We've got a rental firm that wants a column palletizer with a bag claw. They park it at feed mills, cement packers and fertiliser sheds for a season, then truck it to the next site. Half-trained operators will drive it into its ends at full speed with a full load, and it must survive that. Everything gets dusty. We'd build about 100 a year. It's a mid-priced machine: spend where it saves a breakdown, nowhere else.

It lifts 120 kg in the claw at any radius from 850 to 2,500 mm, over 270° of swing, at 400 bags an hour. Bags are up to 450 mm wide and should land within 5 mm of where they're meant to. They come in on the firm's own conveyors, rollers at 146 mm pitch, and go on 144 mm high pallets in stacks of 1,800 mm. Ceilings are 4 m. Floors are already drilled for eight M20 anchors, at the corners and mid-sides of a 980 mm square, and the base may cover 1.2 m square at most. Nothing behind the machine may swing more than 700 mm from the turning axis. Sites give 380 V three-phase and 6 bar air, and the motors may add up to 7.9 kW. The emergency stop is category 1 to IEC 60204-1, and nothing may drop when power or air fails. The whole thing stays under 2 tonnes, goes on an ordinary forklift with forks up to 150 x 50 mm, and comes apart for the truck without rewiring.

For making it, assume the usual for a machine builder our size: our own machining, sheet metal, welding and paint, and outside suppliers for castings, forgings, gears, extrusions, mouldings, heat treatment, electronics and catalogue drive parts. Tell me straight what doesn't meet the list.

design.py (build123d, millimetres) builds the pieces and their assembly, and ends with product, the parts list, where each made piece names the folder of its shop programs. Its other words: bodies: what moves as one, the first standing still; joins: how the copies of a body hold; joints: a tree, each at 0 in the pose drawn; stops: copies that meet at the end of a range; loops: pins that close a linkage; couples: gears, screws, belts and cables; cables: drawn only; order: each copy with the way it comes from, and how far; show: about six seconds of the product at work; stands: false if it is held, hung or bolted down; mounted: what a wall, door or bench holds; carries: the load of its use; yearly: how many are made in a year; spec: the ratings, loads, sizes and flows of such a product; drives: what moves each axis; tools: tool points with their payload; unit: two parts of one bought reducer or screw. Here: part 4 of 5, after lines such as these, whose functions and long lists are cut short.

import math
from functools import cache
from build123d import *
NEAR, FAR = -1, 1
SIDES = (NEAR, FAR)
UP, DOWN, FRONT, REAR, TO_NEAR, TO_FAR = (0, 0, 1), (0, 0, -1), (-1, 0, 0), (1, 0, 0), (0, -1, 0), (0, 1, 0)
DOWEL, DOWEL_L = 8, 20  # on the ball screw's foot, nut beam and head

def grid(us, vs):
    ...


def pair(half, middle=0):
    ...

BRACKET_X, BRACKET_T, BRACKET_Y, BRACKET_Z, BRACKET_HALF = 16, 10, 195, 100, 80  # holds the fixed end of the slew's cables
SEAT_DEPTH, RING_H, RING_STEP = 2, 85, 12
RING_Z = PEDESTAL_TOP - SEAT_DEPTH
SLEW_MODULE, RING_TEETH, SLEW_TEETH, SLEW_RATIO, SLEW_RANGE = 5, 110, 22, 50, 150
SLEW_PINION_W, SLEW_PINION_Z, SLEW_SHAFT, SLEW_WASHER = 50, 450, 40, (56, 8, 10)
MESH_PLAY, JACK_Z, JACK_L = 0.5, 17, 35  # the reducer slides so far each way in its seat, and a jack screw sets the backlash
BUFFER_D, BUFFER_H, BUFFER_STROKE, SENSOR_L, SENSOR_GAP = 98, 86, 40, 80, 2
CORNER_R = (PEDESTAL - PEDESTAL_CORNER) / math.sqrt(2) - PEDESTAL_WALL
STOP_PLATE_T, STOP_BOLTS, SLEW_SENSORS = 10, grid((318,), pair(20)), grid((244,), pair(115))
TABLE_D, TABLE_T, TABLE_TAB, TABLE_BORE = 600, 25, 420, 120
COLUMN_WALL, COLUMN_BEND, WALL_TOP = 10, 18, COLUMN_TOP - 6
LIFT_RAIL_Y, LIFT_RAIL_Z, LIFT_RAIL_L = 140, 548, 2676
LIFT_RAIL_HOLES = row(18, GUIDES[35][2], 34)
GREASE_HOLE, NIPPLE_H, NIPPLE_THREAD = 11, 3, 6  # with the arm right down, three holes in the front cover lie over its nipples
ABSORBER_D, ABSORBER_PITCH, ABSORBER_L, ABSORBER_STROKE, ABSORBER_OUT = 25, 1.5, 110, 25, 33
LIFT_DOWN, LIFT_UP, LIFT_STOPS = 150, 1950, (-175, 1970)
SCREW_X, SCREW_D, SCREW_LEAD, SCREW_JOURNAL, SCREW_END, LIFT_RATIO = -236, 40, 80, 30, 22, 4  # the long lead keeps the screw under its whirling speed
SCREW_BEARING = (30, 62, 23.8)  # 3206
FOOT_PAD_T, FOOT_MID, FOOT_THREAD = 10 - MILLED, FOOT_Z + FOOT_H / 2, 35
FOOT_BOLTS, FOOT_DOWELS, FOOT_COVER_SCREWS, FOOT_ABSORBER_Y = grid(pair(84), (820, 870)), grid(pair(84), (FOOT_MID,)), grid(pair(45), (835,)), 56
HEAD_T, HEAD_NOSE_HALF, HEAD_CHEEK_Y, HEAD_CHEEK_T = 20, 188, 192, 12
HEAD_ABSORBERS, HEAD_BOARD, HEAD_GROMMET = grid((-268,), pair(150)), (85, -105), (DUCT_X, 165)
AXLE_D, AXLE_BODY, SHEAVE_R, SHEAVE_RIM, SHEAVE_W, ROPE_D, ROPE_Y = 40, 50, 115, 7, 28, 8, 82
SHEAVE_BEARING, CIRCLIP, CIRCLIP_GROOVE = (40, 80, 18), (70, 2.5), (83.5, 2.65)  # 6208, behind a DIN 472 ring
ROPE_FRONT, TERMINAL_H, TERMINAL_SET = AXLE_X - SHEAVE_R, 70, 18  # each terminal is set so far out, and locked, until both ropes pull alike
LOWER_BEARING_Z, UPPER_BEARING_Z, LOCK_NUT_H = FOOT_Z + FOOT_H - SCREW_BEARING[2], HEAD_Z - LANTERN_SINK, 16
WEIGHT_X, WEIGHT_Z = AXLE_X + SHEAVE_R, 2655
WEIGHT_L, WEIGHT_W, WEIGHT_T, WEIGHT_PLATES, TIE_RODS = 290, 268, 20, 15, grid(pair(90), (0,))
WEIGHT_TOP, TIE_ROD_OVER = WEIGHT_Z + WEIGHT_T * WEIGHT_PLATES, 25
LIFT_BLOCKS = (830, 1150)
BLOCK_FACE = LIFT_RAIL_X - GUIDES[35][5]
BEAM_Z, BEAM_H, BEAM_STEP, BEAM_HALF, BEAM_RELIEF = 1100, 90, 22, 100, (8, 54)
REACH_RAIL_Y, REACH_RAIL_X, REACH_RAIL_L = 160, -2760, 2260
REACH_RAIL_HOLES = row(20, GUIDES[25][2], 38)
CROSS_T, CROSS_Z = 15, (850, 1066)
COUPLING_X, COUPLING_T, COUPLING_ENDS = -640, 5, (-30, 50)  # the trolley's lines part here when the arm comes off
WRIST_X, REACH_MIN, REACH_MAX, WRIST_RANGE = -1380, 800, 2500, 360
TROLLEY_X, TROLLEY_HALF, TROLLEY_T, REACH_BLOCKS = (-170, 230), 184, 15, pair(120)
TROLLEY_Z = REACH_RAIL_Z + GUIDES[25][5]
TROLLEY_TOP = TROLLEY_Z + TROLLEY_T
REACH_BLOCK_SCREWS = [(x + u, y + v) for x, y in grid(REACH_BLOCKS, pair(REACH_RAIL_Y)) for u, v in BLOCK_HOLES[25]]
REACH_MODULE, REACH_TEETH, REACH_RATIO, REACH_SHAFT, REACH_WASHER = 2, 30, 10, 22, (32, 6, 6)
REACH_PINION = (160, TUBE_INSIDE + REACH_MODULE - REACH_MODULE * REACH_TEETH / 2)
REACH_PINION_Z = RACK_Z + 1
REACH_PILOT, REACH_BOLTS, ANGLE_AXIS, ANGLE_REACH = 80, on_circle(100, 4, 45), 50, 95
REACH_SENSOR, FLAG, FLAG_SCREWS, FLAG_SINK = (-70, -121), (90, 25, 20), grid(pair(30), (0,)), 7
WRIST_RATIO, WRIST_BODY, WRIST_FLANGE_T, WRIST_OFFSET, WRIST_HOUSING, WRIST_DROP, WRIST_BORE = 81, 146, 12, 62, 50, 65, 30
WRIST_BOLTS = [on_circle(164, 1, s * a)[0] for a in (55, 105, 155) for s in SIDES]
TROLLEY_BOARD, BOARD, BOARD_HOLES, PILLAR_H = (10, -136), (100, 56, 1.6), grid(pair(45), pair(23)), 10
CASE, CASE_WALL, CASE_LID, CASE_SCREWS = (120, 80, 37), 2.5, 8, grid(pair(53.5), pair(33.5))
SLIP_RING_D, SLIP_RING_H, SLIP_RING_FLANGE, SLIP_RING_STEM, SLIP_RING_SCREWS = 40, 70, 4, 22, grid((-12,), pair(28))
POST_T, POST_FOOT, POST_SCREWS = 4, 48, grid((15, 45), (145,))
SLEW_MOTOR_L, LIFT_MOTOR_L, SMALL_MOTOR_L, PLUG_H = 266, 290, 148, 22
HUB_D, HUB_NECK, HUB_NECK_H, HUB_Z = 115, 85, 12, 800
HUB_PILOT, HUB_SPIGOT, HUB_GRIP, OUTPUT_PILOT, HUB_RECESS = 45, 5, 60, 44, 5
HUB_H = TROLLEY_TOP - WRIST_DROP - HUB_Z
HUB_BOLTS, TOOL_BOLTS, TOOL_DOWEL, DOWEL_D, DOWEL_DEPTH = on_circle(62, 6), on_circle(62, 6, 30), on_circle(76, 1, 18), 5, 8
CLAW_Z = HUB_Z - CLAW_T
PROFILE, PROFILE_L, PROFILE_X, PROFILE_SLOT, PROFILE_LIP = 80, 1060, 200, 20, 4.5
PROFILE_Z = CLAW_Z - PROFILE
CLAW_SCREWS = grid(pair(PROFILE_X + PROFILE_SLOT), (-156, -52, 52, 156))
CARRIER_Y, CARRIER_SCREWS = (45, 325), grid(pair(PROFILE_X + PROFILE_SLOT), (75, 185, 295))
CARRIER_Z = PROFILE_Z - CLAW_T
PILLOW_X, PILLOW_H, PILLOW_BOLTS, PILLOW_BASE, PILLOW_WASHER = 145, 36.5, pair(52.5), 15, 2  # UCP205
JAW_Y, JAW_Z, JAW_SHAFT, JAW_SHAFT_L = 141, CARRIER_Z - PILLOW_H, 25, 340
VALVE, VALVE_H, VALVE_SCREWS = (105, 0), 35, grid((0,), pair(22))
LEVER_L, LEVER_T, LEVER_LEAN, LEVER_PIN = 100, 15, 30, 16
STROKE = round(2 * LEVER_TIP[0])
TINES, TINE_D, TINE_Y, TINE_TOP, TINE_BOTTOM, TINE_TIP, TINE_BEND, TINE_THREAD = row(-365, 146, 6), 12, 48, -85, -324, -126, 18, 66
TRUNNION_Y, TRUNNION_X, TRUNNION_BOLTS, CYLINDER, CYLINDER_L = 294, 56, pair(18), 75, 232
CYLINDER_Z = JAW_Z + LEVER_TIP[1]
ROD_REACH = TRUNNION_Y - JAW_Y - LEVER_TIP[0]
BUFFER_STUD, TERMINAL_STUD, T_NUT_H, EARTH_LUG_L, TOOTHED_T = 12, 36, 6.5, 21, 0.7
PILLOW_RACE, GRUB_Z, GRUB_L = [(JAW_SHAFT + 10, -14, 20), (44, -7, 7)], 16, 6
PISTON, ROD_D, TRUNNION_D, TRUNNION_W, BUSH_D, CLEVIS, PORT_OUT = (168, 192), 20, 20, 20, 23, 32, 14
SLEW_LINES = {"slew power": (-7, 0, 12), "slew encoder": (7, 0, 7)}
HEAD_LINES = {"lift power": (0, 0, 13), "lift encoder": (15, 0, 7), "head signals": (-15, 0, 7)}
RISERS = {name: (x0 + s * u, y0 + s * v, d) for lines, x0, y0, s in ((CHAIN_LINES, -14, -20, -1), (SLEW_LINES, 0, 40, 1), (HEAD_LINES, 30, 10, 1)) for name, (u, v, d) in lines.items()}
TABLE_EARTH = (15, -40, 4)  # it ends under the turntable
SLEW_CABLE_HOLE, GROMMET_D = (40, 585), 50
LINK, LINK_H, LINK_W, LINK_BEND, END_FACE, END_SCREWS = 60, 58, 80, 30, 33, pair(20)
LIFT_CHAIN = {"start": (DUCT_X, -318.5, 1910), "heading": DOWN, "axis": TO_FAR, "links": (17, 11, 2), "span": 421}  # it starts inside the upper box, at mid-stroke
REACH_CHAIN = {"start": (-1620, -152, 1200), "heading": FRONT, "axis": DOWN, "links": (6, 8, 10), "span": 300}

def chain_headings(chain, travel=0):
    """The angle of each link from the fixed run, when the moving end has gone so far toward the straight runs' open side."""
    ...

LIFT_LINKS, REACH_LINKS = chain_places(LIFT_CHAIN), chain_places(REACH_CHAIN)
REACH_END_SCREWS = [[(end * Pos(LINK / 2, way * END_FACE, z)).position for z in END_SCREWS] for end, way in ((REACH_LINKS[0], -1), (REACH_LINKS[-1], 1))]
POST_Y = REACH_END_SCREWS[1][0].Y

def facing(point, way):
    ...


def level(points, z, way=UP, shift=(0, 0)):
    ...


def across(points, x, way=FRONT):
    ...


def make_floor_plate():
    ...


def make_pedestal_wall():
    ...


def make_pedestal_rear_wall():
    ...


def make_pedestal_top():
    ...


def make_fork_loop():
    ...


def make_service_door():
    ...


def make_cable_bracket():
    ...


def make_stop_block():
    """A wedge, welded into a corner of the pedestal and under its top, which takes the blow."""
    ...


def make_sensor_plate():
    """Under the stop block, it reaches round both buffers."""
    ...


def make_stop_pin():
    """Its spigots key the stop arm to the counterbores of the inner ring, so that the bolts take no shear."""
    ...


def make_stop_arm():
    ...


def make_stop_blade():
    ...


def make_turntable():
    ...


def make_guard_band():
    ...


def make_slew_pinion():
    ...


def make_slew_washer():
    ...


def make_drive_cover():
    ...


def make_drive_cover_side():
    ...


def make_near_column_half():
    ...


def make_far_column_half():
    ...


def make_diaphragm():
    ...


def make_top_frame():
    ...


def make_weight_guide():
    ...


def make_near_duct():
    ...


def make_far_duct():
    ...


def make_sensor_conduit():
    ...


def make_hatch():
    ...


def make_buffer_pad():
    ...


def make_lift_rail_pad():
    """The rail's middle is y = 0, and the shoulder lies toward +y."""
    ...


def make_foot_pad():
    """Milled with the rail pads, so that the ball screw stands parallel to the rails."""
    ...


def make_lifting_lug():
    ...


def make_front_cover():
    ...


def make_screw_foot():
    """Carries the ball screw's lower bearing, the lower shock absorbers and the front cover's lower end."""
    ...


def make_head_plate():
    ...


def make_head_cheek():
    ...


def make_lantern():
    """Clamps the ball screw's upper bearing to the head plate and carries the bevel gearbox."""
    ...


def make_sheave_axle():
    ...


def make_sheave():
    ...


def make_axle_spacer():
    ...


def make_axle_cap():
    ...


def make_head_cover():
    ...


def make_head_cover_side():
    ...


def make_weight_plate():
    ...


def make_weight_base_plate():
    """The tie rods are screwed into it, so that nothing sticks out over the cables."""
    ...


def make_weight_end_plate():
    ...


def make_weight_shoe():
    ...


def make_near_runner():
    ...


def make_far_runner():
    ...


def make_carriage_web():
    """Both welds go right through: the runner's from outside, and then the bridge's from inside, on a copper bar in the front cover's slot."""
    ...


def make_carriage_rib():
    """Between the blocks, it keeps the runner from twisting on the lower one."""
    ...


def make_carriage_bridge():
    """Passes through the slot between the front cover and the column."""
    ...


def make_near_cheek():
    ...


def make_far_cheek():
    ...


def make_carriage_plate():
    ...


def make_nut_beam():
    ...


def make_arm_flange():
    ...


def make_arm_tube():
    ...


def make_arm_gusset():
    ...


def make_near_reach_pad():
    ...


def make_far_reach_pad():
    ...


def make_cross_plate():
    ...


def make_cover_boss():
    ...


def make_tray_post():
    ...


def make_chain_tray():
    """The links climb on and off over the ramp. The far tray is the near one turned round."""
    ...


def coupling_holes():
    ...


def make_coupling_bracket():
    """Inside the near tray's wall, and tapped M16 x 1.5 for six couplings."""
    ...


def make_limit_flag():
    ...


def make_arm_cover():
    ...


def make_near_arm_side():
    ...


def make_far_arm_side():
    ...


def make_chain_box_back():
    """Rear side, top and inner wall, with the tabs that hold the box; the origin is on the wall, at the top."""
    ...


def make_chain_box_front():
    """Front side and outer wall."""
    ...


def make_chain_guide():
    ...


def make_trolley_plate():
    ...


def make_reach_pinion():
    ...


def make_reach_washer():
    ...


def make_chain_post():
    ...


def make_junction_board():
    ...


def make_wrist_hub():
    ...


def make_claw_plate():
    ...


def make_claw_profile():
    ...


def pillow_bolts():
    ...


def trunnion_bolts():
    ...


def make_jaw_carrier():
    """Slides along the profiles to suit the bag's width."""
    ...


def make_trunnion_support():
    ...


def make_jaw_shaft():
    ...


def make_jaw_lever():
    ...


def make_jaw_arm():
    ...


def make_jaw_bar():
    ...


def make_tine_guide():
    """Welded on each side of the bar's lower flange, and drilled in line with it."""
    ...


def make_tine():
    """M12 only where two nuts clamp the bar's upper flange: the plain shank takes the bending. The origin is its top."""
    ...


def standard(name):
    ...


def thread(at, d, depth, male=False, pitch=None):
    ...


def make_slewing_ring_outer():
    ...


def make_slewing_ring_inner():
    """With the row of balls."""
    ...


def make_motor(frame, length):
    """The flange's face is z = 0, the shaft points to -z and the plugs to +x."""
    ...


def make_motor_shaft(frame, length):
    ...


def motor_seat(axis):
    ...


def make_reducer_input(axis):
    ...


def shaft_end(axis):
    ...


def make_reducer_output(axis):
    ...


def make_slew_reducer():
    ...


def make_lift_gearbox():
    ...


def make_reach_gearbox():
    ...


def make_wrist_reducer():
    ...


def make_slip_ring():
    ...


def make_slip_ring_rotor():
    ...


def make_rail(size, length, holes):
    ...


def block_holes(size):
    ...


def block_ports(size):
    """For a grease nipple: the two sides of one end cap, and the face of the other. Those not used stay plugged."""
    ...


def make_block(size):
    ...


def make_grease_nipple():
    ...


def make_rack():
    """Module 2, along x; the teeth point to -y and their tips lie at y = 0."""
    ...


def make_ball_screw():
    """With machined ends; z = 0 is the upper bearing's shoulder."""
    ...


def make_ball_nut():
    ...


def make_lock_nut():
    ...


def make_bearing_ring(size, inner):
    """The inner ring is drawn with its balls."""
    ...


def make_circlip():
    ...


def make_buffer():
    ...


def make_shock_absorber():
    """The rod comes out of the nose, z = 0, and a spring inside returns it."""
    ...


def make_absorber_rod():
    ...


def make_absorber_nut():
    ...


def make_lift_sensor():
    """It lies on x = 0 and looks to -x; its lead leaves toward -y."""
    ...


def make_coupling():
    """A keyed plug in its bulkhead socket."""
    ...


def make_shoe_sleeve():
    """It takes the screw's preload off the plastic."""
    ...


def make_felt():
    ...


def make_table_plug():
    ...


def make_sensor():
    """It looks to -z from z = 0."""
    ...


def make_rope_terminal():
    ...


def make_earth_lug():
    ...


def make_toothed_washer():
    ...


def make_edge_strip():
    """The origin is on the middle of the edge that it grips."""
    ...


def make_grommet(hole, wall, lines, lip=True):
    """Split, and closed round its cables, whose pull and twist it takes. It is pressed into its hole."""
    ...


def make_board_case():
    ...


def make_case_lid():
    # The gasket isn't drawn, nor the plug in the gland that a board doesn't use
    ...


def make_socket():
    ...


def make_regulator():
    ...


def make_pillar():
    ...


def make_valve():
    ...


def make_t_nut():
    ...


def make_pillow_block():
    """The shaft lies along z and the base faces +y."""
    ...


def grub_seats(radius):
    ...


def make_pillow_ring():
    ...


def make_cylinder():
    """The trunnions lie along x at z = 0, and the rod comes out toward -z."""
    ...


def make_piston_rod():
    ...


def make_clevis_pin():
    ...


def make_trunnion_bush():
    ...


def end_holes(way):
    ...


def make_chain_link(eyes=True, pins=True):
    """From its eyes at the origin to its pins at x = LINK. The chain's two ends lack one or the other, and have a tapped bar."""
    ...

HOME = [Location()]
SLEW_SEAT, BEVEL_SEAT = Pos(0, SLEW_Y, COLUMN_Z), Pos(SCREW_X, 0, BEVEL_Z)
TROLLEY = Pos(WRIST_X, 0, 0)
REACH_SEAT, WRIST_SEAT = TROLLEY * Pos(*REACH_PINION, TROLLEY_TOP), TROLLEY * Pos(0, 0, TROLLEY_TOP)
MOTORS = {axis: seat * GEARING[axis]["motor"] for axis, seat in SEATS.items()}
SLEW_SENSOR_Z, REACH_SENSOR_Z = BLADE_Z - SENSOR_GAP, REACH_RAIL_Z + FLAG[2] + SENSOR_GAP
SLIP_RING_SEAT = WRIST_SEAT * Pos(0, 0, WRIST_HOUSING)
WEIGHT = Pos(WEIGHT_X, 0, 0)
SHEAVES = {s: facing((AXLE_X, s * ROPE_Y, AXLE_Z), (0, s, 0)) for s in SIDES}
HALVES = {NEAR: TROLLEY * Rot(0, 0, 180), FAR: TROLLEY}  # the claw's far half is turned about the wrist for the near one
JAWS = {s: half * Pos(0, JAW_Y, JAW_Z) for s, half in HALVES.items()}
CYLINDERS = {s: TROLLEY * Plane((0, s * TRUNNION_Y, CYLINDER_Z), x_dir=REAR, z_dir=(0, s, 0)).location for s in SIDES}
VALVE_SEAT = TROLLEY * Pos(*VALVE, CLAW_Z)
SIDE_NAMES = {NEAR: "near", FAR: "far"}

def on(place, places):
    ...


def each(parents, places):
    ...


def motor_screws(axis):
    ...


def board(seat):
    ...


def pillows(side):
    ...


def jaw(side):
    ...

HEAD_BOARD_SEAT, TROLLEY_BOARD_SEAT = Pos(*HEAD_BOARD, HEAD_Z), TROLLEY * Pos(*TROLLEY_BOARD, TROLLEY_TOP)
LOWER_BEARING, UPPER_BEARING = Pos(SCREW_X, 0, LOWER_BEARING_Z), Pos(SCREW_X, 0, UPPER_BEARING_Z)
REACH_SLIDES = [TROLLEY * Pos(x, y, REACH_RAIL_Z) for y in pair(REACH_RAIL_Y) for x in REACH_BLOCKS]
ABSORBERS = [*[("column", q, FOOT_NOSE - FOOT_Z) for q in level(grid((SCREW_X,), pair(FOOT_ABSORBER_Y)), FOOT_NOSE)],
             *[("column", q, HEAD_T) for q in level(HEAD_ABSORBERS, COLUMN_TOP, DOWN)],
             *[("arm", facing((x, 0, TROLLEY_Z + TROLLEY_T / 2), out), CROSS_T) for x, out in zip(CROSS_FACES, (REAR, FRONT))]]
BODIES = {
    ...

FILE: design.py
    "trolley": {
        "Reach block": REACH_SLIDES,
        "Grease nipple": [q * block_ports(25)[k] for q, k in zip(REACH_SLIDES, (0, 0, 1, 1))],
        "Trolley plate": [TROLLEY * Pos(0, 0, TROLLEY_Z)],
        "Reach block screw": on(TROLLEY, level(REACH_BLOCK_SCREWS, TROLLEY_TOP)),
        "Reach gearbox": [REACH_SEAT],
        "Reach gearbox screw": on(REACH_SEAT, level(REACH_BOLTS, -TROLLEY_T, DOWN)),
        "Reach motor": [MOTORS["reach"]],
        "Reach motor screw": motor_screws("reach"),
        "Wrist reducer": [WRIST_SEAT],
        "Wrist reducer screw": on(WRIST_SEAT, level(WRIST_BOLTS, WRIST_FLANGE_T)),
        "Wrist motor": [MOTORS["wrist"]],
        "Wrist motor screw": motor_screws("wrist"),
        "Slip ring": [SLIP_RING_SEAT],
        "Slip ring screw": on(SLIP_RING_SEAT, level(SLIP_RING_SCREWS, SLIP_RING_FLANGE)),
        "Sensor": [TROLLEY * Pos(*REACH_SENSOR, REACH_SENSOR_Z)],
        "Sensor nut": [TROLLEY * Pos(*REACH_SENSOR, TROLLEY_TOP)],
        "Chain post": [TROLLEY * Pos(0, POST_Y, TROLLEY_TOP)],
        "Post screw": on(TROLLEY, level(POST_SCREWS, TROLLEY_TOP + POST_T)),
        "Chain moving end": REACH_LINKS[-1:],
        "Post chain screw": [facing(s - Vector(0, POST_T, 0), TO_NEAR) for s in REACH_END_SCREWS[1]],
    } | board(TROLLEY_BOARD_SEAT),
    "reach pinion": {
        "Reach gearbox output": [REACH_SEAT],
        "Reach pinion": [TROLLEY * Pos(*REACH_PINION, REACH_PINION_Z)],
        "Reach washer": on(TROLLEY, level([REACH_PINION], REACH_PINION_Z, DOWN)),
        "Reach pinion screw": on(TROLLEY, level([REACH_PINION], REACH_PINION_Z - REACH_WASHER[1], DOWN)),
    },

    "claw": {
        "Wrist reducer output": [WRIST_SEAT],
        "Slip ring rotor": [SLIP_RING_SEAT],
        "Wrist hub": [TROLLEY * Pos(0, 0, HUB_Z)],
        "Hub screw": on(TROLLEY, level(HUB_BOLTS, HUB_Z + HUB_H - HUB_GRIP, DOWN)),
        "Tool dowel": on(TROLLEY, level(TOOL_DOWEL, HUB_Z + DOWEL_DEPTH - 0.5, DOWN)),
        "Claw plate": [TROLLEY * Pos(0, 0, CLAW_Z)],
        "Tool screw": on(TROLLEY, level(TOOL_BOLTS, CLAW_Z, DOWN)),
        "Claw profile": [TROLLEY * Pos(x, 0, PROFILE_Z + PROFILE / 2) * Rot(90, 0, 0) for x in pair(PROFILE_X)],
        "T-nut": on(TROLLEY, [Pos(*q, CLAW_Z - PROFILE_LIP) for q in CLAW_SCREWS]) + each(HALVES.values(), [Pos(*q, PROFILE_Z + PROFILE_LIP) * Rot(0, 180, 0) for q in CARRIER_SCREWS]),
        "Claw plate screw": on(TROLLEY, level(CLAW_SCREWS, HUB_Z)),
        "Jaw carrier": each(HALVES.values(), [Pos(0, JAW_Y, CARRIER_Z)]),
        "Carrier screw": each(HALVES.values(), level(CARRIER_SCREWS, CARRIER_Z, DOWN)),
        "Pillow block": pillows(NEAR) + pillows(FAR),
        "Pillow washer": each(HALVES.values(), level(pillow_bolts(), CARRIER_Z - PILLOW_BASE, DOWN)),
        "Pillow screw": each(HALVES.values(), level(pillow_bolts(), CARRIER_Z - PILLOW_BASE - PILLOW_WASHER, DOWN)),
        "Trunnion support": each(HALVES.values(), [Pos(x, TRUNNION_Y, PROFILE_Z) for x in pair(TRUNNION_X)]),
        "Trunnion bush": each(HALVES.values(), [facing((x, TRUNNION_Y, CYLINDER_Z), REAR) for x in pair(TRUNNION_X)]),
        "Trunnion screw": each(HALVES.values(), level(trunnion_bolts(), CARRIER_Z, DOWN)),
        "Valve": [VALVE_SEAT],
        "Valve screw": on(VALVE_SEAT, level(VALVE_SCREWS, -VALVE_H, DOWN)),
    },
    **{f"{SIDE_NAMES[s]} jaw": jaw(s) for s in SIDES},
    **{f"{SIDE_NAMES[s]} cylinder": {"Cylinder": [q]} for s, q in CYLINDERS.items()},
    **{f"{SIDE_NAMES[s]} rod": {"Piston rod": [q], "Clevis pin": [q * facing((CLEVIS / 2, 0, -ROD_REACH), REAR)],
                                "Clevis clip": [q * Plane((-CLEVIS / 2 - 0.22, 0, -ROD_REACH), x_dir=DOWN, z_dir=FRONT).location]} for s, q in CYLINDERS.items()},
    **{f"absorber {k}": {"Absorber rod": [nose]} for k, (_, nose, _) in enumerate(ABSORBERS, 1)},
    "slew rotor": {"Slew motor shaft": [MOTORS["slew"]], "Slew reducer input": [MOTORS["slew"]]},
    "lift rotor": {"Lift motor shaft": [MOTORS["lift"]], "Lift gearbox input": [MOTORS["lift"]]},
    "reach rotor": {"Reach motor shaft": [MOTORS["reach"]], "Reach gearbox input": [MOTORS["reach"]]},
    "wrist rotor": {"Wrist motor shaft": [MOTORS["wrist"]], "Wrist reducer input": [MOTORS["wrist"]]},
    **{f"lift link {k}": {"Chain link": [q]} for k, q in enumerate(LIFT_LINKS[1:-1], 1)},
    **{f"reach link {k}": {"Chain link": [q]} for k, q in enumerate(REACH_LINKS[1:-1], 1)},
}


def at(name):
    return [q for pieces in BODIES.values() for q in pieces.get(name, [])]


def copies(*names, body=None):
    """The names of all copies of these pieces, or of those on one body."""
    owners = lambda name: [b for b, pieces in BODIES.items() for _ in pieces.get(name, [])]
    return [f"{name}-{k}" for name in names for k, b in enumerate(owners(name), 1) if body in (None, b)]


# Cap screws are of class 10.9. Those on the pinions, the stop arm, the hub and the claw go in with threadlocker, and so do the tie rods.
FASTENERS = {
    "Door screw": "ISO7380 M6x12", "Earth screw": "ISO4762 M6x12", "Socket screw": "ISO4762 M4x10", "Regulator screw": "ISO4762 M5x8",
    "Outer ring screw": "ISO4762 M12x80", "Inner ring screw": "ISO4762 M12x80", "Stop screw": "ISO4762 M8x25", "Stop pin screw": "ISO4762 M12x160",
    "Hatch screw": "ISO7380 M5x12", "Lift sensor screw": "ISO4762 M3x12", "Coupling screw": "ISO7380 M5x8", **dict.fromkeys(("Foot dowel", "Beam dowel", "Head dowel"), f"ISO2338 {DOWEL}x{DOWEL_L}"),
    "Sensor nut": "ISO4035 M12x1", "Guard screw": "ISO7380 M5x10", "Drive cover screw": "ISO7380 M5x10",
    "Slew reducer screw": "ISO4762 M10x35", "Slew motor screw": "ISO4762 M8x25", "Slew pinion screw": "ISO10642 M10x30", "Jack screw": f"ISO4762 M8x{JACK_L}", "Jack nut": "ISO4032 M8",
    "Lift rail screw": "ISO4762 M8x30", "Foot screw": "ISO4762 M10x80", "Front cover screw": "ISO7380 M5x10", "Head screw": "ISO4762 M10x40",
    "Lantern screw": "ISO4762 M8x40", "Lift gearbox screw": "ISO4762 M8x150", "Lift motor screw": "ISO4762 M8x25", "Axle screw": "ISO10642 M10x40",
    "Head cover screw": "ISO7380 M5x10", "Chain guide screw": "ISO7380 M5x10", "Box screw": "ISO7380 M5x10", "Chain screw": "ISO7380 M5x10",
    "Board screw": "ISO4762 M3x6", "Lid screw": "ISO4762 M4x16", "Tie rod": f"ROD M16x{WEIGHT_TOP - WEIGHT_Z + TIE_ROD_OVER}", "Tie rod nut": "ISO7040 M16", "Shoe screw": "ISO4762 M6x30",
    "Lift block screw": "ISO4762 M8x25", "Nut beam screw": "ISO4762 M10x30", "Ball nut screw": "ISO4762 M10x35", "Terminal nut": "ISO4032 M12", "Slip ring screw": "ISO4762 M4x12",
    "Arm screw": "ISO4762 M12x35", "Arm dowel": "ISO2338 10x30", "Tray screw": "ISO7380 M5x10", "Tray chain screw": "ISO7380 M5x10",
    "Reach rail screw": "ISO4762 M6x22", "Rack screw": "ISO4762 M6x25", "Flag screw": "ISO4762 M6x22", "Arm cover screw": "ISO7380 M5x10",
    "Reach block screw": "ISO4762 M6x22", "Reach gearbox screw": "ISO4762 M6x25", "Reach motor screw": "ISO4762 M5x20", "Reach pinion screw": "ISO10642 M6x20",
    "Wrist reducer screw": "ISO4762 M8x25", "Wrist motor screw": "ISO4762 M5x20", "Post screw": "ISO4762 M6x16", "Post chain screw": "ISO7380 M5x10",
    "Tool dowel": "ISO2338 5x16", "Hub screw": "ISO4762 M8x80", "Tool screw": "ISO4762 M8x30", "Claw plate screw": "ISO4762 M8x25", "Carrier screw": "ISO4762 M8x25",
    "Pillow screw": "ISO4762 M10x30", "Pillow washer": "ISO7089 M10", "Trunnion screw": "ISO4762 M8x25", "Valve screw": "ISO4762 M4x45",
    "Inner tine nut": "ISO4032 M12", "Upper tine nut": "ISO4032 M12", "Clevis clip": "DIN6799 12", "Set screw": "ISO4026 M6x6",
}


def fasteners(name):
    return [q * standard(FASTENERS[name]) for q in at(name)]


if __name__ == "__main__":
    assembly = Compound(children=[
        at("Floor plate")[0] * make_floor_plate(),  # Floor plate-1
        *[q * make_pedestal_wall() for q in at("Pedestal wall")],  # Pedestal wall
        at("Pedestal rear wall")[0] * make_pedestal_rear_wall(),  # Pedestal rear wall-1
        at("Pedestal top")[0] * make_pedestal_top(),  # Pedestal top-1
        *[q * make_fork_loop() for q in at("Fork loop")],  # Fork loop
        at("Service door")[0] * make_service_door(),  # Service door-1
        *fasteners("Door screw"),  # Door screw
        at("Power socket")[0] * make_socket(),  # Power socket-1
        at("Signal socket")[0] * make_socket(),  # Signal socket-1
        *fasteners("Socket screw"),  # Socket screw
        at("Filter-regulator")[0] * make_regulator(),  # Filter-regulator-1
        *fasteners("Regulator screw"),  # Regulator screw
        at("Slewing ring outer")[0] * make_slewing_ring_outer(),  # Slewing ring outer-1
        *fasteners("Outer ring screw"),  # Outer ring screw
        *[q * make_earth_lug() for q in at("Earth lug")],  # Earth lug
        *[q * make_toothed_washer() for q in at("Toothed washer")],  # Toothed washer
        *fasteners("Earth screw"),  # Earth screw
        at("Cable bracket")[0] * make_cable_bracket(),  # Cable bracket-1
        at("Bracket grommet")[0] * make_grommet(TABLE_BORE, BRACKET_T, (*RISERS.values(), TABLE_EARTH)),  # Bracket grommet-1
        at("Stop block")[0] * make_stop_block(),  # Stop block-1
        at("Sensor plate")[0] * make_sensor_plate(),  # Sensor plate-1
        *fasteners("Stop screw"),  # Stop screw
        *[q * make_buffer() for q in at("Buffer")],  # Buffer
        *[q * make_sensor() for q in at("Sensor")],  # Sensor
        *fasteners("Sensor nut"),  # Sensor nut
        at("Slewing ring inner")[0] * make_slewing_ring_inner(),  # Slewing ring inner-1
        *fasteners("Inner ring screw"),  # Inner ring screw
        at("Turntable")[0] * make_turntable(),  # Turntable-1
        at("Turntable grommet")[0] * make_grommet(TABLE_BORE, TABLE_T, tuple(RISERS.values())),  # Turntable grommet-1
        *[q * make_table_plug() for q in at("Table plug")],  # Table plug
        *[q * make_stop_pin() for q in at("Stop pin")],  # Stop pin
        at("Stop arm")[0] * make_stop_arm(),  # Stop arm-1
        at("Stop blade")[0] * make_stop_blade(),  # Stop blade-1
        *fasteners("Stop pin screw"),  # Stop pin screw
        at("Guard band")[0] * make_guard_band(),  # Guard band-1
        *fasteners("Guard screw"),  # Guard screw
        at("Slew reducer")[0] * make_slew_reducer(),  # Slew reducer-1
        *fasteners("Slew reducer screw"),  # Slew reducer screw
        *fasteners("Jack screw"),  # Jack screw
        *fasteners("Jack nut"),  # Jack nut
        at("Slew motor")[0] * make_motor(130, SLEW_MOTOR_L),  # Slew motor-1
        *fasteners("Slew motor screw"),  # Slew motor screw
        at("Drive cover")[0] * make_drive_cover(),  # Drive cover-1
        *[q * make_drive_cover_side() for q in at("Drive cover side")],  # Drive cover side
        *fasteners("Drive cover screw"),  # Drive cover screw
        at("Near column half")[0] * make_near_column_half(),  # Near column half-1
        at("Far column half")[0] * make_far_column_half(),  # Far column half-1
        at("Column grommet")[0] * make_grommet(GROMMET_D, COLUMN_WALL, tuple(SLEW_LINES.values())),  # Column grommet-1
        at("Edge strip")[0] * make_edge_strip(),  # Edge strip-1
        *[q * make_diaphragm() for q in at("Diaphragm")],  # Diaphragm
        at("Top frame")[0] * make_top_frame(),  # Top frame-1
        *[q * make_weight_guide() for q in at("Weight guide")],  # Weight guide
        at("Near duct")[0] * make_near_duct(),  # Near duct-1
        at("Far duct")[0] * make_far_duct(),  # Far duct-1
        *[q * make_buffer_pad() for q in at("Buffer pad")],  # Buffer pad
        *[q * make_hatch() for q in at("Hatch")],  # Hatch
        *fasteners("Hatch screw"),  # Hatch screw
        at("Sensor conduit")[0] * make_sensor_conduit(),  # Sensor conduit-1
        *[q * make_lift_sensor() for q in at("Lift sensor")],  # Lift sensor
        *fasteners("Lift sensor screw"),  # Lift sensor screw
        *[q * make_lift_rail_pad() for q in at("Lift rail pad")],  # Lift rail pad
        at("Foot pad")[0] * make_foot_pad(),  # Foot pad-1
        *[q * make_lifting_lug() for q in at("Lifting lug")],  # Lifting lug
        *[q * make_rail(35, LIFT_RAIL_L, tuple(LIFT_RAIL_HOLES)) for q in at("Lift rail")],  # Lift rail
        *fasteners("Lift rail screw"),  # Lift rail screw
        at("Screw foot")[0] * make_screw_foot(),  # Screw foot-1
        *fasteners("Foot screw"),  # Foot screw
        *fasteners("Foot dowel"),  # Foot dowel
        *[q * make_shock_absorber() for q in at("Shock absorber")],  # Shock absorber
        *[q * make_absorber_rod() for q in at("Absorber rod")],  # Absorber rod
        *[q * make_absorber_nut() for q in at("Absorber nut")],  # Absorber nut
        *[q * make_bearing_ring(SCREW_BEARING, inner=False) for q in at("Screw bearing outer")],  # Screw bearing outer
        at("Front cover")[0] * make_front_cover(),  # Front cover-1
        *fasteners("Front cover screw"),  # Front cover screw
        at("Head plate")[0] * make_head_plate(),  # Head plate-1
        *[q * make_head_cheek() for q in at("Head cheek")],  # Head cheek
        *fasteners("Head screw"),  # Head screw
        *fasteners("Head dowel"),  # Head dowel
        at("Head grommet")[0] * make_grommet(GROMMET_D, HEAD_T, tuple(HEAD_LINES.values()), lip=False),  # Head grommet-1
        at("Lantern")[0] * make_lantern(),  # Lantern-1
        *fasteners("Lantern screw"),  # Lantern screw
        at("Lift gearbox")[0] * make_lift_gearbox(),  # Lift gearbox-1
        *fasteners("Lift gearbox screw"),  # Lift gearbox screw
        at("Lift motor")[0] * make_motor(130, LIFT_MOTOR_L),  # Lift motor-1
        *fasteners("Lift motor screw"),  # Lift motor screw
        at("Sheave axle")[0] * make_sheave_axle(),  # Sheave axle-1
        *[q * make_bearing_ring(SHEAVE_BEARING, inner=True) for q in at("Sheave bearing inner")],  # Sheave bearing inner
        *[q * make_axle_spacer() for q in at("Axle spacer")],  # Axle spacer
        *[q * make_axle_cap() for q in at("Axle cap")],  # Axle cap
        *fasteners("Axle screw"),  # Axle screw
        at("Head cover")[0] * make_head_cover(),  # Head cover-1
        *[q * make_head_cover_side() for q in at("Head cover side")],  # Head cover side
        *fasteners("Head cover screw"),  # Head cover screw
        at("Chain guide")[0] * make_chain_guide(),  # Chain guide-1
        *fasteners("Chain guide screw"),  # Chain guide screw
        *[q * make_chain_link(eyes=False) for q in at("Chain fixed end")],  # Chain fixed end
        *[q * make_board_case() for q in at("Board case")],  # Board case
        *[q * make_pillar() for q in at("Board pillar")],  # Board pillar
        *[q * make_junction_board() for q in at("Junction board")],  # Junction board
        *fasteners("Board screw"),  # Board screw
        *[q * make_case_lid() for q in at("Case lid")],  # Case lid
        *fasteners("Lid screw"),  # Lid screw
        *[q * make_chain_box_back() for q in at("Chain box back")],  # Chain box back
        *[q * make_chain_box_front() for q in at("Chain box front")],  # Chain box front
        *fasteners("Box screw"),  # Box screw
        *fasteners("Chain screw"),  # Chain screw
        at("Slew reducer output")[0] * make_reducer_output("slew"),  # Slew reducer output-1
        at("Slew pinion")[0] * make_slew_pinion(),  # Slew pinion-1
        at("Slew washer")[0] * make_slew_washer(),  # Slew washer-1
        *fasteners("Slew pinion screw"),  # Slew pinion screw
        at("Ball screw")[0] * make_ball_screw(),  # Ball screw-1
        *[q * make_bearing_ring(SCREW_BEARING, inner=True) for q in at("Screw bearing inner")],  # Screw bearing inner
        at("Lock nut")[0] * make_lock_nut(),  # Lock nut-1
        at("Lift gearbox output")[0] * make_reducer_output("lift"),  # Lift gearbox output-1
        *[q * make_sheave() for q in at("Sheave")],  # Sheave
        *[q * make_bearing_ring(SHEAVE_BEARING, inner=False) for q in at("Sheave bearing outer")],  # Sheave bearing outer
        *[q * make_circlip() for q in at("Circlip")],  # Circlip
        *[q * make_weight_plate() for q in at("Weight plate")],  # Weight plate
        at("Weight base plate")[0] * make_weight_base_plate(),  # Weight base plate-1
        at("Weight end plate")[0] * make_weight_end_plate(),  # Weight end plate-1
        *fasteners("Tie rod"),  # Tie rod
        *fasteners("Tie rod nut"),  # Tie rod nut
        *[q * make_weight_shoe() for q in at("Weight shoe")],  # Weight shoe
        *[q * make_shoe_sleeve() for q in at("Shoe sleeve")],  # Shoe sleeve
        *fasteners("Shoe screw"),  # Shoe screw
        *[q * make_rope_terminal() for q in at("Rope terminal")],  # Rope terminal
        *fasteners("Terminal nut"),  # Terminal nut
        *[q * make_block(35) for q in at("Lift block")],  # Lift block
        *[q * make_grease_nipple() for q in at("Grease nipple")],  # Grease nipple
        *fasteners("Lift block screw"),  # Lift block screw
        at("Near runner")[0] * make_near_runner(),  # Near runner-1
        at("Far runner")[0] * make_far_runner(),  # Far runner-1
        *[q * make_carriage_web() for q in at("Carriage web")],  # Carriage web
        *[q * make_carriage_rib() for q in at("Carriage rib")],  # Carriage rib
        *[q * make_felt() for q in at("Felt strip")],  # Felt strip
        *[q * make_carriage_bridge() for q in at("Carriage bridge")],  # Carriage bridge
        at("Near cheek")[0] * make_near_cheek(),  # Near cheek-1
        at("Far cheek")[0] * make_far_cheek(),  # Far cheek-1
        at("Carriage plate")[0] * make_carriage_plate(),  # Carriage plate-1
        at("Nut beam")[0] * make_nut_beam(),  # Nut beam-1
        *fasteners("Nut beam screw"),  # Nut beam screw
        *fasteners("Beam dowel"),  # Beam dowel
        at("Ball nut")[0] * make_ball_nut(),  # Ball nut-1
        *fasteners("Ball nut screw"),  # Ball nut screw
        at("Arm flange")[0] * make_arm_flange(),  # Arm flange-1
        *fasteners("Arm screw"),  # Arm screw
        *fasteners("Arm dowel"),  # Arm dowel
        *[q * make_arm_tube() for q in at("Arm tube")],  # Arm tube
        *[q * make_arm_gusset() for q in at("Arm gusset")],  # Arm gusset
        at("Near reach pad")[0] * make_near_reach_pad(),  # Near reach pad-1
        at("Far reach pad")[0] * make_far_reach_pad(),  # Far reach pad-1
        *[q * make_cross_plate() for q in at("Cross plate")],  # Cross plate
        *[q * make_cover_boss() for q in at("Cover boss")],  # Cover boss
        *[q * make_tray_post() for q in at("Tray post")],  # Tray post
        *[q * make_chain_tray() for q in at("Chain tray")],  # Chain tray
        *fasteners("Tray screw"),  # Tray screw
        at("Coupling bracket")[0] * make_coupling_bracket(),  # Coupling bracket-1
        *fasteners("Coupling screw"),  # Coupling screw
        *[q * make_coupling() for q in at("Power coupling")],  # Power coupling
        *[q * make_coupling() for q in at("Signal coupling")],  # Signal coupling
        at("Air coupling")[0] * make_coupling(),  # Air coupling-1
        *[q * make_rail(25, REACH_RAIL_L, tuple(REACH_RAIL_HOLES)) for q in at("Reach rail")],  # Reach rail
        *fasteners("Reach rail screw"),  # Reach rail screw
        at("Rack")[0] * make_rack(),  # Rack-1
        *fasteners("Rack screw"),  # Rack screw
        *[q * make_limit_flag() for q in at("Limit flag")],  # Limit flag
        *fasteners("Flag screw"),  # Flag screw
        at("Arm cover")[0] * make_arm_cover(),  # Arm cover-1
        at("Near arm side")[0] * make_near_arm_side(),  # Near arm side-1
        at("Far arm side")[0] * make_far_arm_side(),  # Far arm side-1
        *fasteners("Arm cover screw"),  # Arm cover screw
        *[q * make_chain_link(pins=False) for q in at("Chain moving end")],  # Chain moving end
        *fasteners("Tray chain screw"),  # Tray chain screw
        *[q * make_block(25) for q in at("Reach block")],  # Reach block
        at("Trolley plate")[0] * make_trolley_plate(),  # Trolley plate-1
        *fasteners("Reach block screw"),  # Reach block screw
        at("Reach gearbox")[0] * make_reach_gearbox(),  # Reach gearbox-1
        *fasteners("Reach gearbox screw"),  # Reach gearbox screw
        at("Reach motor")[0] * make_motor(80, SMALL_MOTOR_L),  # Reach motor-1
        *fasteners("Reach motor screw"),  # Reach motor screw
        at("Wrist reducer")[0] * make_wrist_reducer(),  # Wrist reducer-1
        *fasteners("Wrist reducer screw"),  # Wrist reducer screw
        at("Wrist motor")[0] * make_motor(80, SMALL_MOTOR_L),  # Wrist motor-1
        *fasteners("Wrist motor screw"),  # Wrist motor screw
        at("Slip ring")[0] * make_slip_ring(),  # Slip ring-1
        *fasteners("Slip ring screw"),  # Slip ring screw
        at("Chain post")[0] * make_chain_post(),  # Chain post-1
        *fasteners("Post screw"),  # Post screw
        *fasteners("Post chain screw"),  # Post chain screw
        at("Reach gearbox output")[0] * make_reducer_output("reach"),  # Reach gearbox output-1
        at("Reach pinion")[0] * make_reach_pinion(),  # Reach pinion-1
        at("Reach washer")[0] * make_reach_washer(),  # Reach washer-1
        *fasteners("Reach pinion screw"),  # Reach pinion screw
        at("Wrist reducer output")[0] * make_reducer_output("wrist"),  # Wrist reducer output-1
        at("Slip ring rotor")[0] * make_slip_ring_rotor(),  # Slip ring rotor-1
        at("Wrist hub")[0] * make_wrist_hub(),  # Wrist hub-1
        *fasteners("Hub screw"),  # Hub screw
        *fasteners("Tool dowel"),  # Tool dowel
        at("Claw plate")[0] * make_claw_plate(),  # Claw plate-1
        *fasteners("Tool screw"),  # Tool screw
        *[q * make_claw_profile() for q in at("Claw profile")],  # Claw profile
        *[q * make_t_nut() for q in at("T-nut")],  # T-nut
        *fasteners("Claw plate screw"),  # Claw plate screw
        *[q * make_jaw_carrier() for q in at("Jaw carrier")],  # Jaw carrier
        *fasteners("Carrier screw"),  # Carrier screw
        *[q * make_pillow_block() for q in at("Pillow block")],  # Pillow block
        *fasteners("Pillow washer"),  # Pillow washer
        *fasteners("Pillow screw"),  # Pillow screw
        *[q * make_trunnion_support() for q in at("Trunnion support")],  # Trunnion support
        *[q * make_trunnion_bush() for q in at("Trunnion bush")],  # Trunnion bush
        *fasteners("Trunnion screw"),  # Trunnion screw
        at("Valve")[0] * make_valve(),  # Valve-1
        *fasteners("Valve screw"),  # Valve screw
        *[q * make_jaw_shaft() for q in at("Jaw shaft")],  # Jaw shaft
        *[q * make_jaw_lever() for q in at("Jaw lever")],  # Jaw lever
        *[q * make_jaw_arm() for q in at("Jaw arm")],  # Jaw arm
        *[q * make_jaw_bar() for q in at("Jaw bar")],  # Jaw bar
        *[q * make_tine() for q in at("Tine")],  # Tine
        *[q * make_tine_guide() for q in at("Tine guide")],  # Tine guide
        *fasteners("Inner tine nut"),  # Inner tine nut
        *fasteners("Upper tine nut"),  # Upper tine nut
        *[q * make_pillow_ring() for q in at("Pillow ring")],  # Pillow ring
        *fasteners("Set screw"),  # Set screw
        *[q * make_cylinder() for q in at("Cylinder")],  # Cylinder
        *[q * make_piston_rod() for q in at("Piston rod")],  # Piston rod
        *[q * make_clevis_pin() for q in at("Clevis pin")],  # Clevis pin
        *fasteners("Clevis clip"),  # Clevis clip
        at("Slew motor shaft")[0] * make_motor_shaft(130, SLEW_MOTOR_L),  # Slew motor shaft-1
        at("Slew reducer input")[0] * make_reducer_input("slew"),  # Slew reducer input-1
        at("Lift motor shaft")[0] * make_motor_shaft(130, LIFT_MOTOR_L),  # Lift motor shaft-1
        at("Lift gearbox input")[0] * make_reducer_input("lift"),  # Lift gearbox input-1
        at("Reach motor shaft")[0] * make_motor_shaft(80, SMALL_MOTOR_L),  # Reach motor shaft-1
        at("Reach gearbox input")[0] * make_reducer_input("reach"),  # Reach gearbox input-1
        at("Wrist motor shaft")[0] * make_motor_shaft(80, SMALL_MOTOR_L),  # Wrist motor shaft-1
        at("Wrist reducer input")[0] * make_reducer_input("wrist"),  # Wrist reducer input-1
        *[q * make_chain_link() for q in at("Chain link")],  # Chain link
    ])


# ---------------------------------------------------------------- the product

YELLOW, WHITE, DARK, GREY, BLACK = "#d08c12 paint", "#f3f3ee paint", "#484846 paint", "#8c8e8c paint", "#1b1b1d paint"
S235, S355, DC01, ALLOY = "mild steel S235", "structural steel S355", "steel DC01", "aluminium 6061-T6"
MADE = {
    (S235, DARK): ["Floor plate", "Pedestal wall", "Pedestal rear wall", "Pedestal top", "Fork loop", "Stop block", "Cable bracket", "Service door",
                   "Weight plate", "Weight base plate", "Weight end plate"],
    (S355, DARK): ["Stop arm", "Stop blade"],
    (S235, "zinc steel"): ["Sensor plate", "Limit flag", "Coupling bracket", "Axle spacer", "Chain post", "Trolley plate", "Jaw carrier", "Trunnion support"],
    (S355, WHITE): ["Turntable", "Near column half", "Far column half", "Diaphragm", "Top frame", "Weight guide", "Lift rail pad", "Foot pad", "Lifting lug", "Head plate", "Head cheek"],
    (S235, WHITE): ["Near duct", "Far duct", "Sensor conduit", "Buffer pad", "Hatch"],
    (S355, YELLOW): ["Near runner", "Far runner", "Carriage web", "Carriage rib", "Carriage bridge", "Near cheek", "Far cheek", "Carriage plate"],
    (S355, GREY): ["Arm flange", "Arm tube", "Arm gusset", "Near reach pad", "Far reach pad", "Cross plate", "Cover boss", "Tray post"],
    (S355, "#66675f paint"): ["Jaw shaft", "Jaw lever", "Jaw arm", "Jaw bar", "Tine guide"],
    (DC01, YELLOW): ["Guard band", "Drive cover", "Drive cover side", "Head cover", "Head cover side", "Arm cover", "Near arm side", "Far arm side", "Chain guide"],
    (DC01, "#504f4c paint"): ["Front cover"],
    ("aluminium 5052-H32", "aluminium"): ["Chain tray"],
    (DC01, BLACK): ["Chain box back", "Chain box front"],
    ("steel C45", "blackened steel"): ["Stop pin", "Screw foot", "Nut beam", "Sheave axle", "Sheave", "Slew washer", "Reach washer"],
    ("steel C45", WHITE): ["Axle cap"],
    ("case-hardening steel 16MnCr5", "steel"): ["Slew pinion", "Reach pinion"],
    (ALLOY, "aluminium"): ["Lantern", "Claw plate"],
    (ALLOY, "black anodised aluminium"): ["Wrist hub"],
    ("aluminium 6063-T6", "aluminium"): ["Claw profile"],
    ("acetal (POM)", "white plastic"): ["Weight shoe"],
    ("stainless steel 420", "stainless steel"): ["Tine"],
    ("FR4", "green plastic"): ["Junction board"],
}


def unit(title, finish, material="steel", **parts):
    """The parts of one bought unit: Piece_name=(grams, threads ...)."""
    return {name.replace("_", " "): {"bought": title, "finish": finish, "material": material, "grams": grams, **({"threads": sum(threads, [])} if threads else {})}
            for name, (grams, *threads) in parts.items()}


SENSOR_THREAD = thread([Pos(0, 0, SENSOR_L - 10)], 12, SENSOR_L - 10, True, 1)
COUPLING_THREAD = thread(HOME, 16, 10, True, 1.5)
BOUGHT = {
    **unit("four-point ball slewing ring, raceway 400, outside teeth module 5 x 110, with lip seals", "steel", Slewing_ring_outer=(56000,), Slewing_ring_inner=(31000,)),
    **unit("AC servo motor 130, 2.6 kW 2500 rpm 10 Nm 380 V, 24 V spring-applied brake 16 Nm, absolute encoder", BLACK, Slew_motor=(8700,), Slew_motor_shaft=(3500,)),
    **unit("AC servo motor 130, 3.8 kW 2500 rpm 15 Nm 380 V, 24 V spring-applied brake 25 Nm, absolute encoder", BLACK, Lift_motor=(11500,), Lift_motor_shaft=(4800,)),
    **unit("AC servo motor 80, 0.75 kW 3000 rpm 2.39 Nm, 24 V spring-applied brake 3.2 Nm, absolute encoder", BLACK,
           Reach_motor=(2700,), Reach_motor_shaft=(800,), Wrist_motor=(2700,), Wrist_motor_shaft=(800,)),
    **unit("low-backlash planetary reducer 142, 50:1, 650 Nm", GREY, Slew_reducer=(12000, thread(*motor_seat("slew"))), Slew_reducer_input=(900,),
           Slew_reducer_output=(5500, thread(shaft_end("slew"), SLEW_WASHER[2], 24))),
    **unit(f"spiral bevel gearbox 110, {LIFT_RATIO}:1, 100 Nm, 150 Nm peak, keyed hollow shaft", GREY, Lift_gearbox=(6800, thread(*motor_seat("lift"))), Lift_gearbox_input=(800,), Lift_gearbox_output=(1500,)),
    **unit("right-angle gearbox 90, 10:1, 80 Nm", GREY, Reach_gearbox=(3200, thread(*motor_seat("reach")), thread(level(REACH_BOLTS, 0, DOWN), 6, 14)), Reach_gearbox_input=(300,),
           Reach_gearbox_output=(1100, thread(shaft_end("reach"), REACH_WASHER[2], 24))),
    **unit("hollow-shaft cycloidal reducer, 81:1, 170 Nm, with output bearing and seal", GREY, Wrist_reducer=(4600, thread(*motor_seat("wrist")), thread(level(SLIP_RING_SCREWS, WRIST_HOUSING), 4, 10)),
           Wrist_reducer_input=(350,), Wrist_reducer_output=(3800, thread(level(HUB_BOLTS, -WRIST_DROP, DOWN), 8, 24))),
    **unit("slip ring, 6 ways 24 V 2 A, with one air way G1/8 for 10 bar", "aluminium", "aluminium", Slip_ring=(210,), Slip_ring_rotor=(140,)),
    **unit(f"hardened roller profile rail, size 35 x {LIFT_RAIL_L}", "steel", Lift_rail=(16800,)),
    **unit(f"hardened profile rail HGR25 x {REACH_RAIL_L}", "steel", Reach_rail=(7300,)),
    **unit("linear guide roller block, size 35, high and long, C 73 kN, with wipers", "steel", Lift_block=(2000, thread(*block_holes(35)), thread(block_ports(35), 6, NIPPLE_THREAD + 1))),
    **unit("linear guide ball block HGH25CA with wipers", "steel", Reach_block=(510, thread(*block_holes(25)), thread(block_ports(25), 6, NIPPLE_THREAD + 1))),
    **unit("flush grease nipple DIN 3405 A M6", "zinc steel", Grease_nipple=(2, thread(HOME, 6, NIPPLE_THREAD, True))),

    **unit(f"ball screw {SCREW_D} x {SCREW_LEAD}, four starts, right hand, with flanged nut and machined ends", "steel", Ball_nut=(2700,),
           Ball_screw=(23400, thread([Pos(0, 0, SCREW_BEARING[2] + LOCK_NUT_H + 2)], SCREW_JOURNAL, LOCK_NUT_H + 2, True, 1.5))),
    **unit("self-locking bearing nut M30x1.5", "blackened steel", Lock_nut=(130, thread([Pos(0, 0, LOCK_NUT_H)], SCREW_JOURNAL, LOCK_NUT_H, pitch=1.5))),
    **unit("double-row angular contact ball bearing 3206-2RS", "steel", Screw_bearing_outer=(150,), Screw_bearing_inner=(140,)),
    **unit("ball bearing 6208-2RS", "steel", Sheave_bearing_outer=(190,), Sheave_bearing_inner=(180,)),
    "Circlip": {"bought": "internal circlip DIN 472 80 x 2.5", "finish": "blackened steel", "material": "spring steel", "grams": 22, "flexible": True},
    **unit("hardened rack, module 2, 24 x 24 x 2011", "blackened steel", Rack=(8100,)),
    **unit("elastomer profile damper 98 x 86, stroke 40, 1250 J, 1750 J in an emergency, M12", "black rubber", "rubber",
           Buffer=(330, thread(HOME, 12, BUFFER_STUD - 1, True))),
    **unit("hydraulic shock absorber M25x1.5, stroke 25, 350 J, self-compensating, with return spring", "blackened steel", Absorber_rod=(45,),
           Shock_absorber=(270, thread(HOME, ABSORBER_D, ABSORBER_L - 10, True, ABSORBER_PITCH))),
    **unit("lock nut M25x1.5", "blackened steel", Absorber_nut=(25, thread([Pos(0, 0, 8)], ABSORBER_D, 8, pitch=ABSORBER_PITCH))),
    **unit("inductive sensor M12x1, 24 V PNP, normally closed, 4 mm", "nickel", "brass", Sensor=(30, SENSOR_THREAD)),
    **unit("flat inductive sensor 32 x 20 x 8, 24 V PNP, normally closed, 8 mm", "nickel", "zinc", Lift_sensor=(25,)),
    **unit("round power plug and bulkhead socket M16x1.5, keyed, 6 poles 630 V 10 A", "nickel", "brass", Power_coupling=(95, COUPLING_THREAD)),
    **unit("round screened plug and bulkhead socket M16x1.5, keyed, 8 poles", "nickel", "brass", Signal_coupling=(80, COUPLING_THREAD)),
    **unit("air quick coupling with bulkhead thread M16x1.5, for 8 mm hose", "nickel", "brass", Air_coupling=(80, COUPLING_THREAD)),
    **unit("flanged steel sleeve (compression limiter) for M6, 9 x 18", "zinc steel", Shoe_sleeve=(4,)),
    **unit("self-adhesive felt strip 20 x 2", "#8a8a86 felt", "felt", Felt_strip=(4,)),
    **unit("blanking plug for a 25 mm hole", "black rubber", "rubber", Table_plug=(3,)),
    **unit("swaged stud terminal M12 with swivel, for 8 mm wire rope", "stainless steel", Rope_terminal=(135, thread(HOME, 12, TERMINAL_STUD, True))),
    **unit("crimped ring terminal M6 for 4 mm2 earth wire", "tin", "copper", Earth_lug=(3,)),
    **unit("toothed lock washer DIN 6798 A 6.4", "zinc steel", Toothed_washer=(0.3,)),
    **unit("clip-on edge strip, EPDM, for 10 mm plate", "black rubber", "rubber", Edge_strip=(3,)),
    **unit("split cable grommet for a 50 mm hole, two cables", "black rubber", "rubber", Column_grommet=(35,)),
    **unit("split cable grommet for a 50 mm hole, three cables", "black rubber", "rubber", Head_grommet=(45,)),
    **unit("split cable grommet for a 120 mm hole, twelve cables", "black rubber", "rubber", Turntable_grommet=(380,)),
    **unit("split cable grommet for a 120 mm hole, thirteen cables", "black rubber", "rubber", Bracket_grommet=(190,)),
    **unit("polycarbonate case 120 x 80, IP65, with brass inserts", "#c9cbc8 plastic", "PC", Board_case=(75, thread(level(CASE_SCREWS, CASE[2]), 4, 10))),
    **unit("clear lid 120 x 80, IP65, with gasket and four cable glands", "clear", "PC", Case_lid=(60,)),
    **unit("heavy-duty socket 16 B in bulkhead housing, modules with 6 contacts 40 A and 18 contacts 16 A, 500 V, and earth", GREY, "aluminium", Power_socket=(240,)),
    **unit("heavy-duty socket 16 B in screened bulkhead housing, 72 contacts 10 A", GREY, "aluminium", Signal_socket=(220,)),
    "Filter-regulator": unit("filter-regulator G1/4, 0 to 10 bar, with gauge, pressure switch and bracket", GREY, "aluminium", Unit=(520,))["Unit"],
    "T-nut": unit("T-slot nut M8 for slot 8", "zinc steel", Unit=(13, thread(HOME, 8, T_NUT_H)))["Unit"],
    **unit("hexagon pillar M3x10, male and female", "brass", "brass", Board_pillar=(2, thread(HOME, 3, 6, True), thread([Pos(0, 0, PILLAR_H)], 3, 7))),
    **unit("5/2 solenoid valve, two coils 24 V 2 W, with switch sockets", GREY, "aluminium", Valve=(380,)),
    **unit("pillow block ball bearing UCP205", "#5d6058 paint", "cast iron", Pillow_block=(650,),
           Pillow_ring=(150, thread(grub_seats(PILLOW_RACE[0][0] / 2), 6, (PILLOW_RACE[0][0] - JAW_SHAFT) / 2))),
    **unit("air cylinder ISO 15552 63 x 100 with front trunnion, rear end lock 2100 N, rod clevis and reed switch", "#d9d5c8 paint", "aluminium", Cylinder=(2550,), Piston_rod=(1100,)),
    **unit("plain bush 20 x 23 x 20, PTFE on steel", "tin", Trunnion_bush=(15,)),
    **unit("clevis pin 16 x 37 with groove", "zinc steel", Clevis_pin=(68,)),
    **unit("cable chain 50 x 60, pitch 60, with end brackets and strain relief", "#4b4b48 plastic", "PA6-GF30", Chain_link=(85,),
           Chain_fixed_end=(80, thread(*end_holes(-1))), Chain_moving_end=(80, thread(*end_holes(1)))),
}


FINE_HOLES = {  # places, diameter, depth, pitch
    "Sensor plate": (level(SLEW_SENSORS, STOP_PLATE_T, shift=(-CORNER_R, 0)), 12, STOP_PLATE_T, 1),
    "Trolley plate": (level([REACH_SENSOR], TROLLEY_T), 12, TROLLEY_T, 1),
    "Head plate": (level(HEAD_ABSORBERS, HEAD_T), ABSORBER_D, HEAD_T, ABSORBER_PITCH),
    "Screw foot": (level(grid((0,), pair(FOOT_ABSORBER_Y)), 0, DOWN), ABSORBER_D, FOOT_THREAD, ABSORBER_PITCH),
    "Cross plate": (across([(0, TROLLEY_Z + TROLLEY_T / 2 - CROSS_Z[0])], -CROSS_T / 2), ABSORBER_D, CROSS_T, ABSORBER_PITCH),
    "Coupling bracket": (coupling_holes(), 16, COUPLING_T, 1.5),
}
THREADS = {name: {"threads": thread(seats, d, depth, pitch=pitch)} for name, (seats, d, depth, pitch) in FINE_HOLES.items()} | {
    "Tine": {"threads": thread(HOME, TINE_D, TINE_THREAD, True)},
    "Nut beam": {"threads": thread(level(grid((ROPE_FRONT - SCREW_X,), pair(ROPE_Y)), BEAM_H), 12, 22)},
    "Weight end plate": {"threads": thread(level(grid((0,), pair(ROPE_Y)), WEIGHT_T), 12, WEIGHT_T)},
}


def spot(place, x=0, y=0, z=0):
    return list((place * Pos(x, y, z)).position)


def way(place, x=0, y=0, z=1):
    return list((place * Pos(x, y, z)).position - place.position)


def joint(name, kind, parent, place, limits=None, moves=None, **more):
    return {"name": name, "type": kind, "on": parent, "moves": moves or name, "at": spot(place), "axis": way(place), **({"range": list(limits)} if limits else {}), **more}


def chain_bends(chain, travel=0):
    headings = chain_headings(chain, travel)
    return [after - before for before, after in zip([0] + headings, headings)]


def chain_joints(name, chain, places, parent):
    return [joint(f"{name} link {k}", "hinge", f"{name} link {k - 1}" if k > 1 else parent, places[k], (-2 - bend, LINK_BEND - bend), limp=True) for k, bend in enumerate(chain_bends(chain), 1)]


def welds(*pairs):
    return [[a, b, "weld"] for many, others in pairs for a in many for b in others]


def matched(a, b, how):
    return [[p, q, how] for p, q in zip(a, b)]


WALLS = copies("Pedestal wall", "Pedestal rear wall")
COLUMN_HALVES, FRAMES_IN_COLUMN, TUBES = copies("Near column half", "Far column half"), copies("Diaphragm", "Top frame"), copies("Arm tube")
RUNNERS, CHEEKS, PADS = copies("Near runner", "Far runner"), copies("Near cheek", "Far cheek"), copies("Near reach pad", "Far reach pad")
# MIG fillets on the frames, and vees dressed flush where two edges lie level; TIG corner seams on the covers and boxes.
# Pedestal, column, carriage and arm are stress-relieved at 600 C, and only then are their seats milled. The carriage's weld toes are ground.
JOINS = [
    *welds((WALLS, copies("Floor plate", "Pedestal top")), (copies("Fork loop"), copies("Floor plate"))),
    *matched(WALLS, WALLS[1:] + WALLS[:1], "weld"),
    *welds((copies("Stop block"), WALLS[1:2] + copies("Pedestal top")), (copies("Cable bracket"), WALLS[:1] + copies("Floor plate")), (copies("Stop blade"), copies("Stop arm")), (copies("Buffer pad"), copies("Turntable"))),
    *welds((copies("Near duct"), copies("Diaphragm")[:3]), (copies("Far duct"), copies("Diaphragm")), (copies("Sensor conduit"), COLUMN_HALVES[:1])),
    *welds((FRAMES_IN_COLUMN, copies("Weight guide") + COLUMN_HALVES[:1]), (COLUMN_HALVES[1:], COLUMN_HALVES[:1] + copies("Top frame")), (COLUMN_HALVES, copies("Turntable", "Foot pad"))),
    *matched(copies("Lift rail pad", "Lifting lug"), COLUMN_HALVES * 3, "weld"),
    *welds((copies("Head cheek"), copies("Head plate")), (CHEEKS, copies("Carriage plate"))),
    *matched(RUNNERS + copies("Carriage web", "Carriage bridge"), copies("Carriage web", "Carriage bridge") + CHEEKS, "weld"),
    *matched(copies("Carriage rib") * 2, RUNNERS + copies("Carriage web"), "weld"),
    *welds((TUBES + copies("Arm gusset"), copies("Arm flange")), (TUBES, copies("Cross plate")), (copies("Tray post")[:3] + copies("Cover boss")[:4], TUBES[:1]),
           (copies("Tray post")[3:] + copies("Cover boss")[4:], TUBES[1:])),
    *matched(PADS + copies("Arm gusset"), TUBES * 2, "weld"),
    *welds((copies("Drive cover side"), copies("Drive cover")), (copies("Head cover side"), copies("Head cover")), (copies("Near arm side", "Far arm side"), copies("Arm cover"))),
    *matched(copies("Chain box front"), copies("Chain box back"), "weld"),
    *[j for side in SIDE_NAMES.values() for body in [f"{side} jaw"] for j in welds((copies("Jaw lever", "Jaw arm", body=body), copies("Jaw shaft", body=body)), (copies("Jaw arm", "Tine guide", body=body), copies("Jaw bar", body=body)))],
    *matched(copies("Screw bearing inner"), copies("Ball screw") * 2, "press"),
    *matched(copies("Slew pinion", "Reach pinion", "Tool dowel"), copies("Slew reducer output", "Reach gearbox output", "Wrist hub"), "press"),
    *matched(copies("Sheave bearing outer", "Trunnion bush"), copies("Sheave", "Trunnion support"), "press"),
    *matched(copies("Slip ring rotor", "Turntable grommet", "Column grommet", "Head grommet"), copies("Wrist reducer output", "Turntable", "Far column half", "Head plate"), "press"),
    *matched(copies("Bracket grommet", "Table plug"), copies("Cable bracket") + copies("Turntable") * 2, "press"),
    *[[dowel, *copies(piece), "press"] for name, piece in (("Arm", "Carriage plate"), ("Foot", "Foot pad"), ("Beam", "Nut beam"), ("Head", "Top frame")) for dowel in copies(f"{name} dowel")],
    *matched(copies("Felt strip"), RUNNERS + copies("Carriage web"), "glue"),
    *matched(copies("Edge strip"), COLUMN_HALVES[:1], "clamp"),
]

# Inside a radius of 950 the controller keeps the jaws along the arm, or the claw's profiles would meet the column.
JOINTS = [
    joint("slew", "hinge", "base", Pos(0, 0, RING_Z + RING_H / 2), pair(SLEW_RANGE), "column"),
    joint("lift", "slide", "column", Pos(BLOCK_FACE, 0, sum(LIFT_BLOCKS) / 2), (-LIFT_DOWN, LIFT_UP), "arm"),
    joint("reach", "slide", "arm", facing((WRIST_X, 0, TROLLEY_Z), FRONT), (REACH_MIN + WRIST_X, REACH_MAX + WRIST_X), "trolley"),
    joint("wrist", "hinge", "trolley", WRIST_SEAT * Pos(0, 0, -30), pair(WRIST_RANGE), "claw"),
    joint("slew pinion", "hinge", "column", SLEW_SEAT),
    joint("ball screw", "hinge", "column", UPPER_BEARING),
    joint("reach pinion", "hinge", "trolley", REACH_SEAT),
    joint("counterweight", "slide", "column", WEIGHT * Pos(0, 0, WEIGHT_Z), (-LIFT_UP, LIFT_DOWN)),
    *[joint(f"{axis} rotor", "hinge", parent, MOTORS[axis]) for axis, parent in zip(MOTORS, ("column", "column", "trolley", "trolley"))],
    *[j for s, side in SIDE_NAMES.items() for j in (
        joint(f"{side} sheave", "hinge", "column", facing(spot(SHEAVES[s]), TO_FAR)),
        joint(f"{side} jaw", "hinge", "claw", JAWS[s] * facing((0, 0, 0), REAR), (0, 2 * LEVER_LEAN)),
        joint(f"{side} cylinder", "hinge", "claw", HALVES[s] * facing((0, TRUNNION_Y, CYLINDER_Z), FRONT), (0, 6)),
        joint(f"{side} rod", "slide", f"{side} cylinder", CYLINDERS[s] * Rot(180, 0, 0), (0, STROKE)))],
    *[joint(f"absorber {k}", "slide", body, nose * Rot(180, 0, 0), (0, ABSORBER_STROKE), holds_by=[f"Shock absorber-{k}", f"Absorber rod-{k}"]) for k, (body, nose, _) in enumerate(ABSORBERS, 1)],
    *chain_joints("lift", LIFT_CHAIN, LIFT_LINKS, "column"),
    *chain_joints("reach", REACH_CHAIN, REACH_LINKS, "arm"),
]
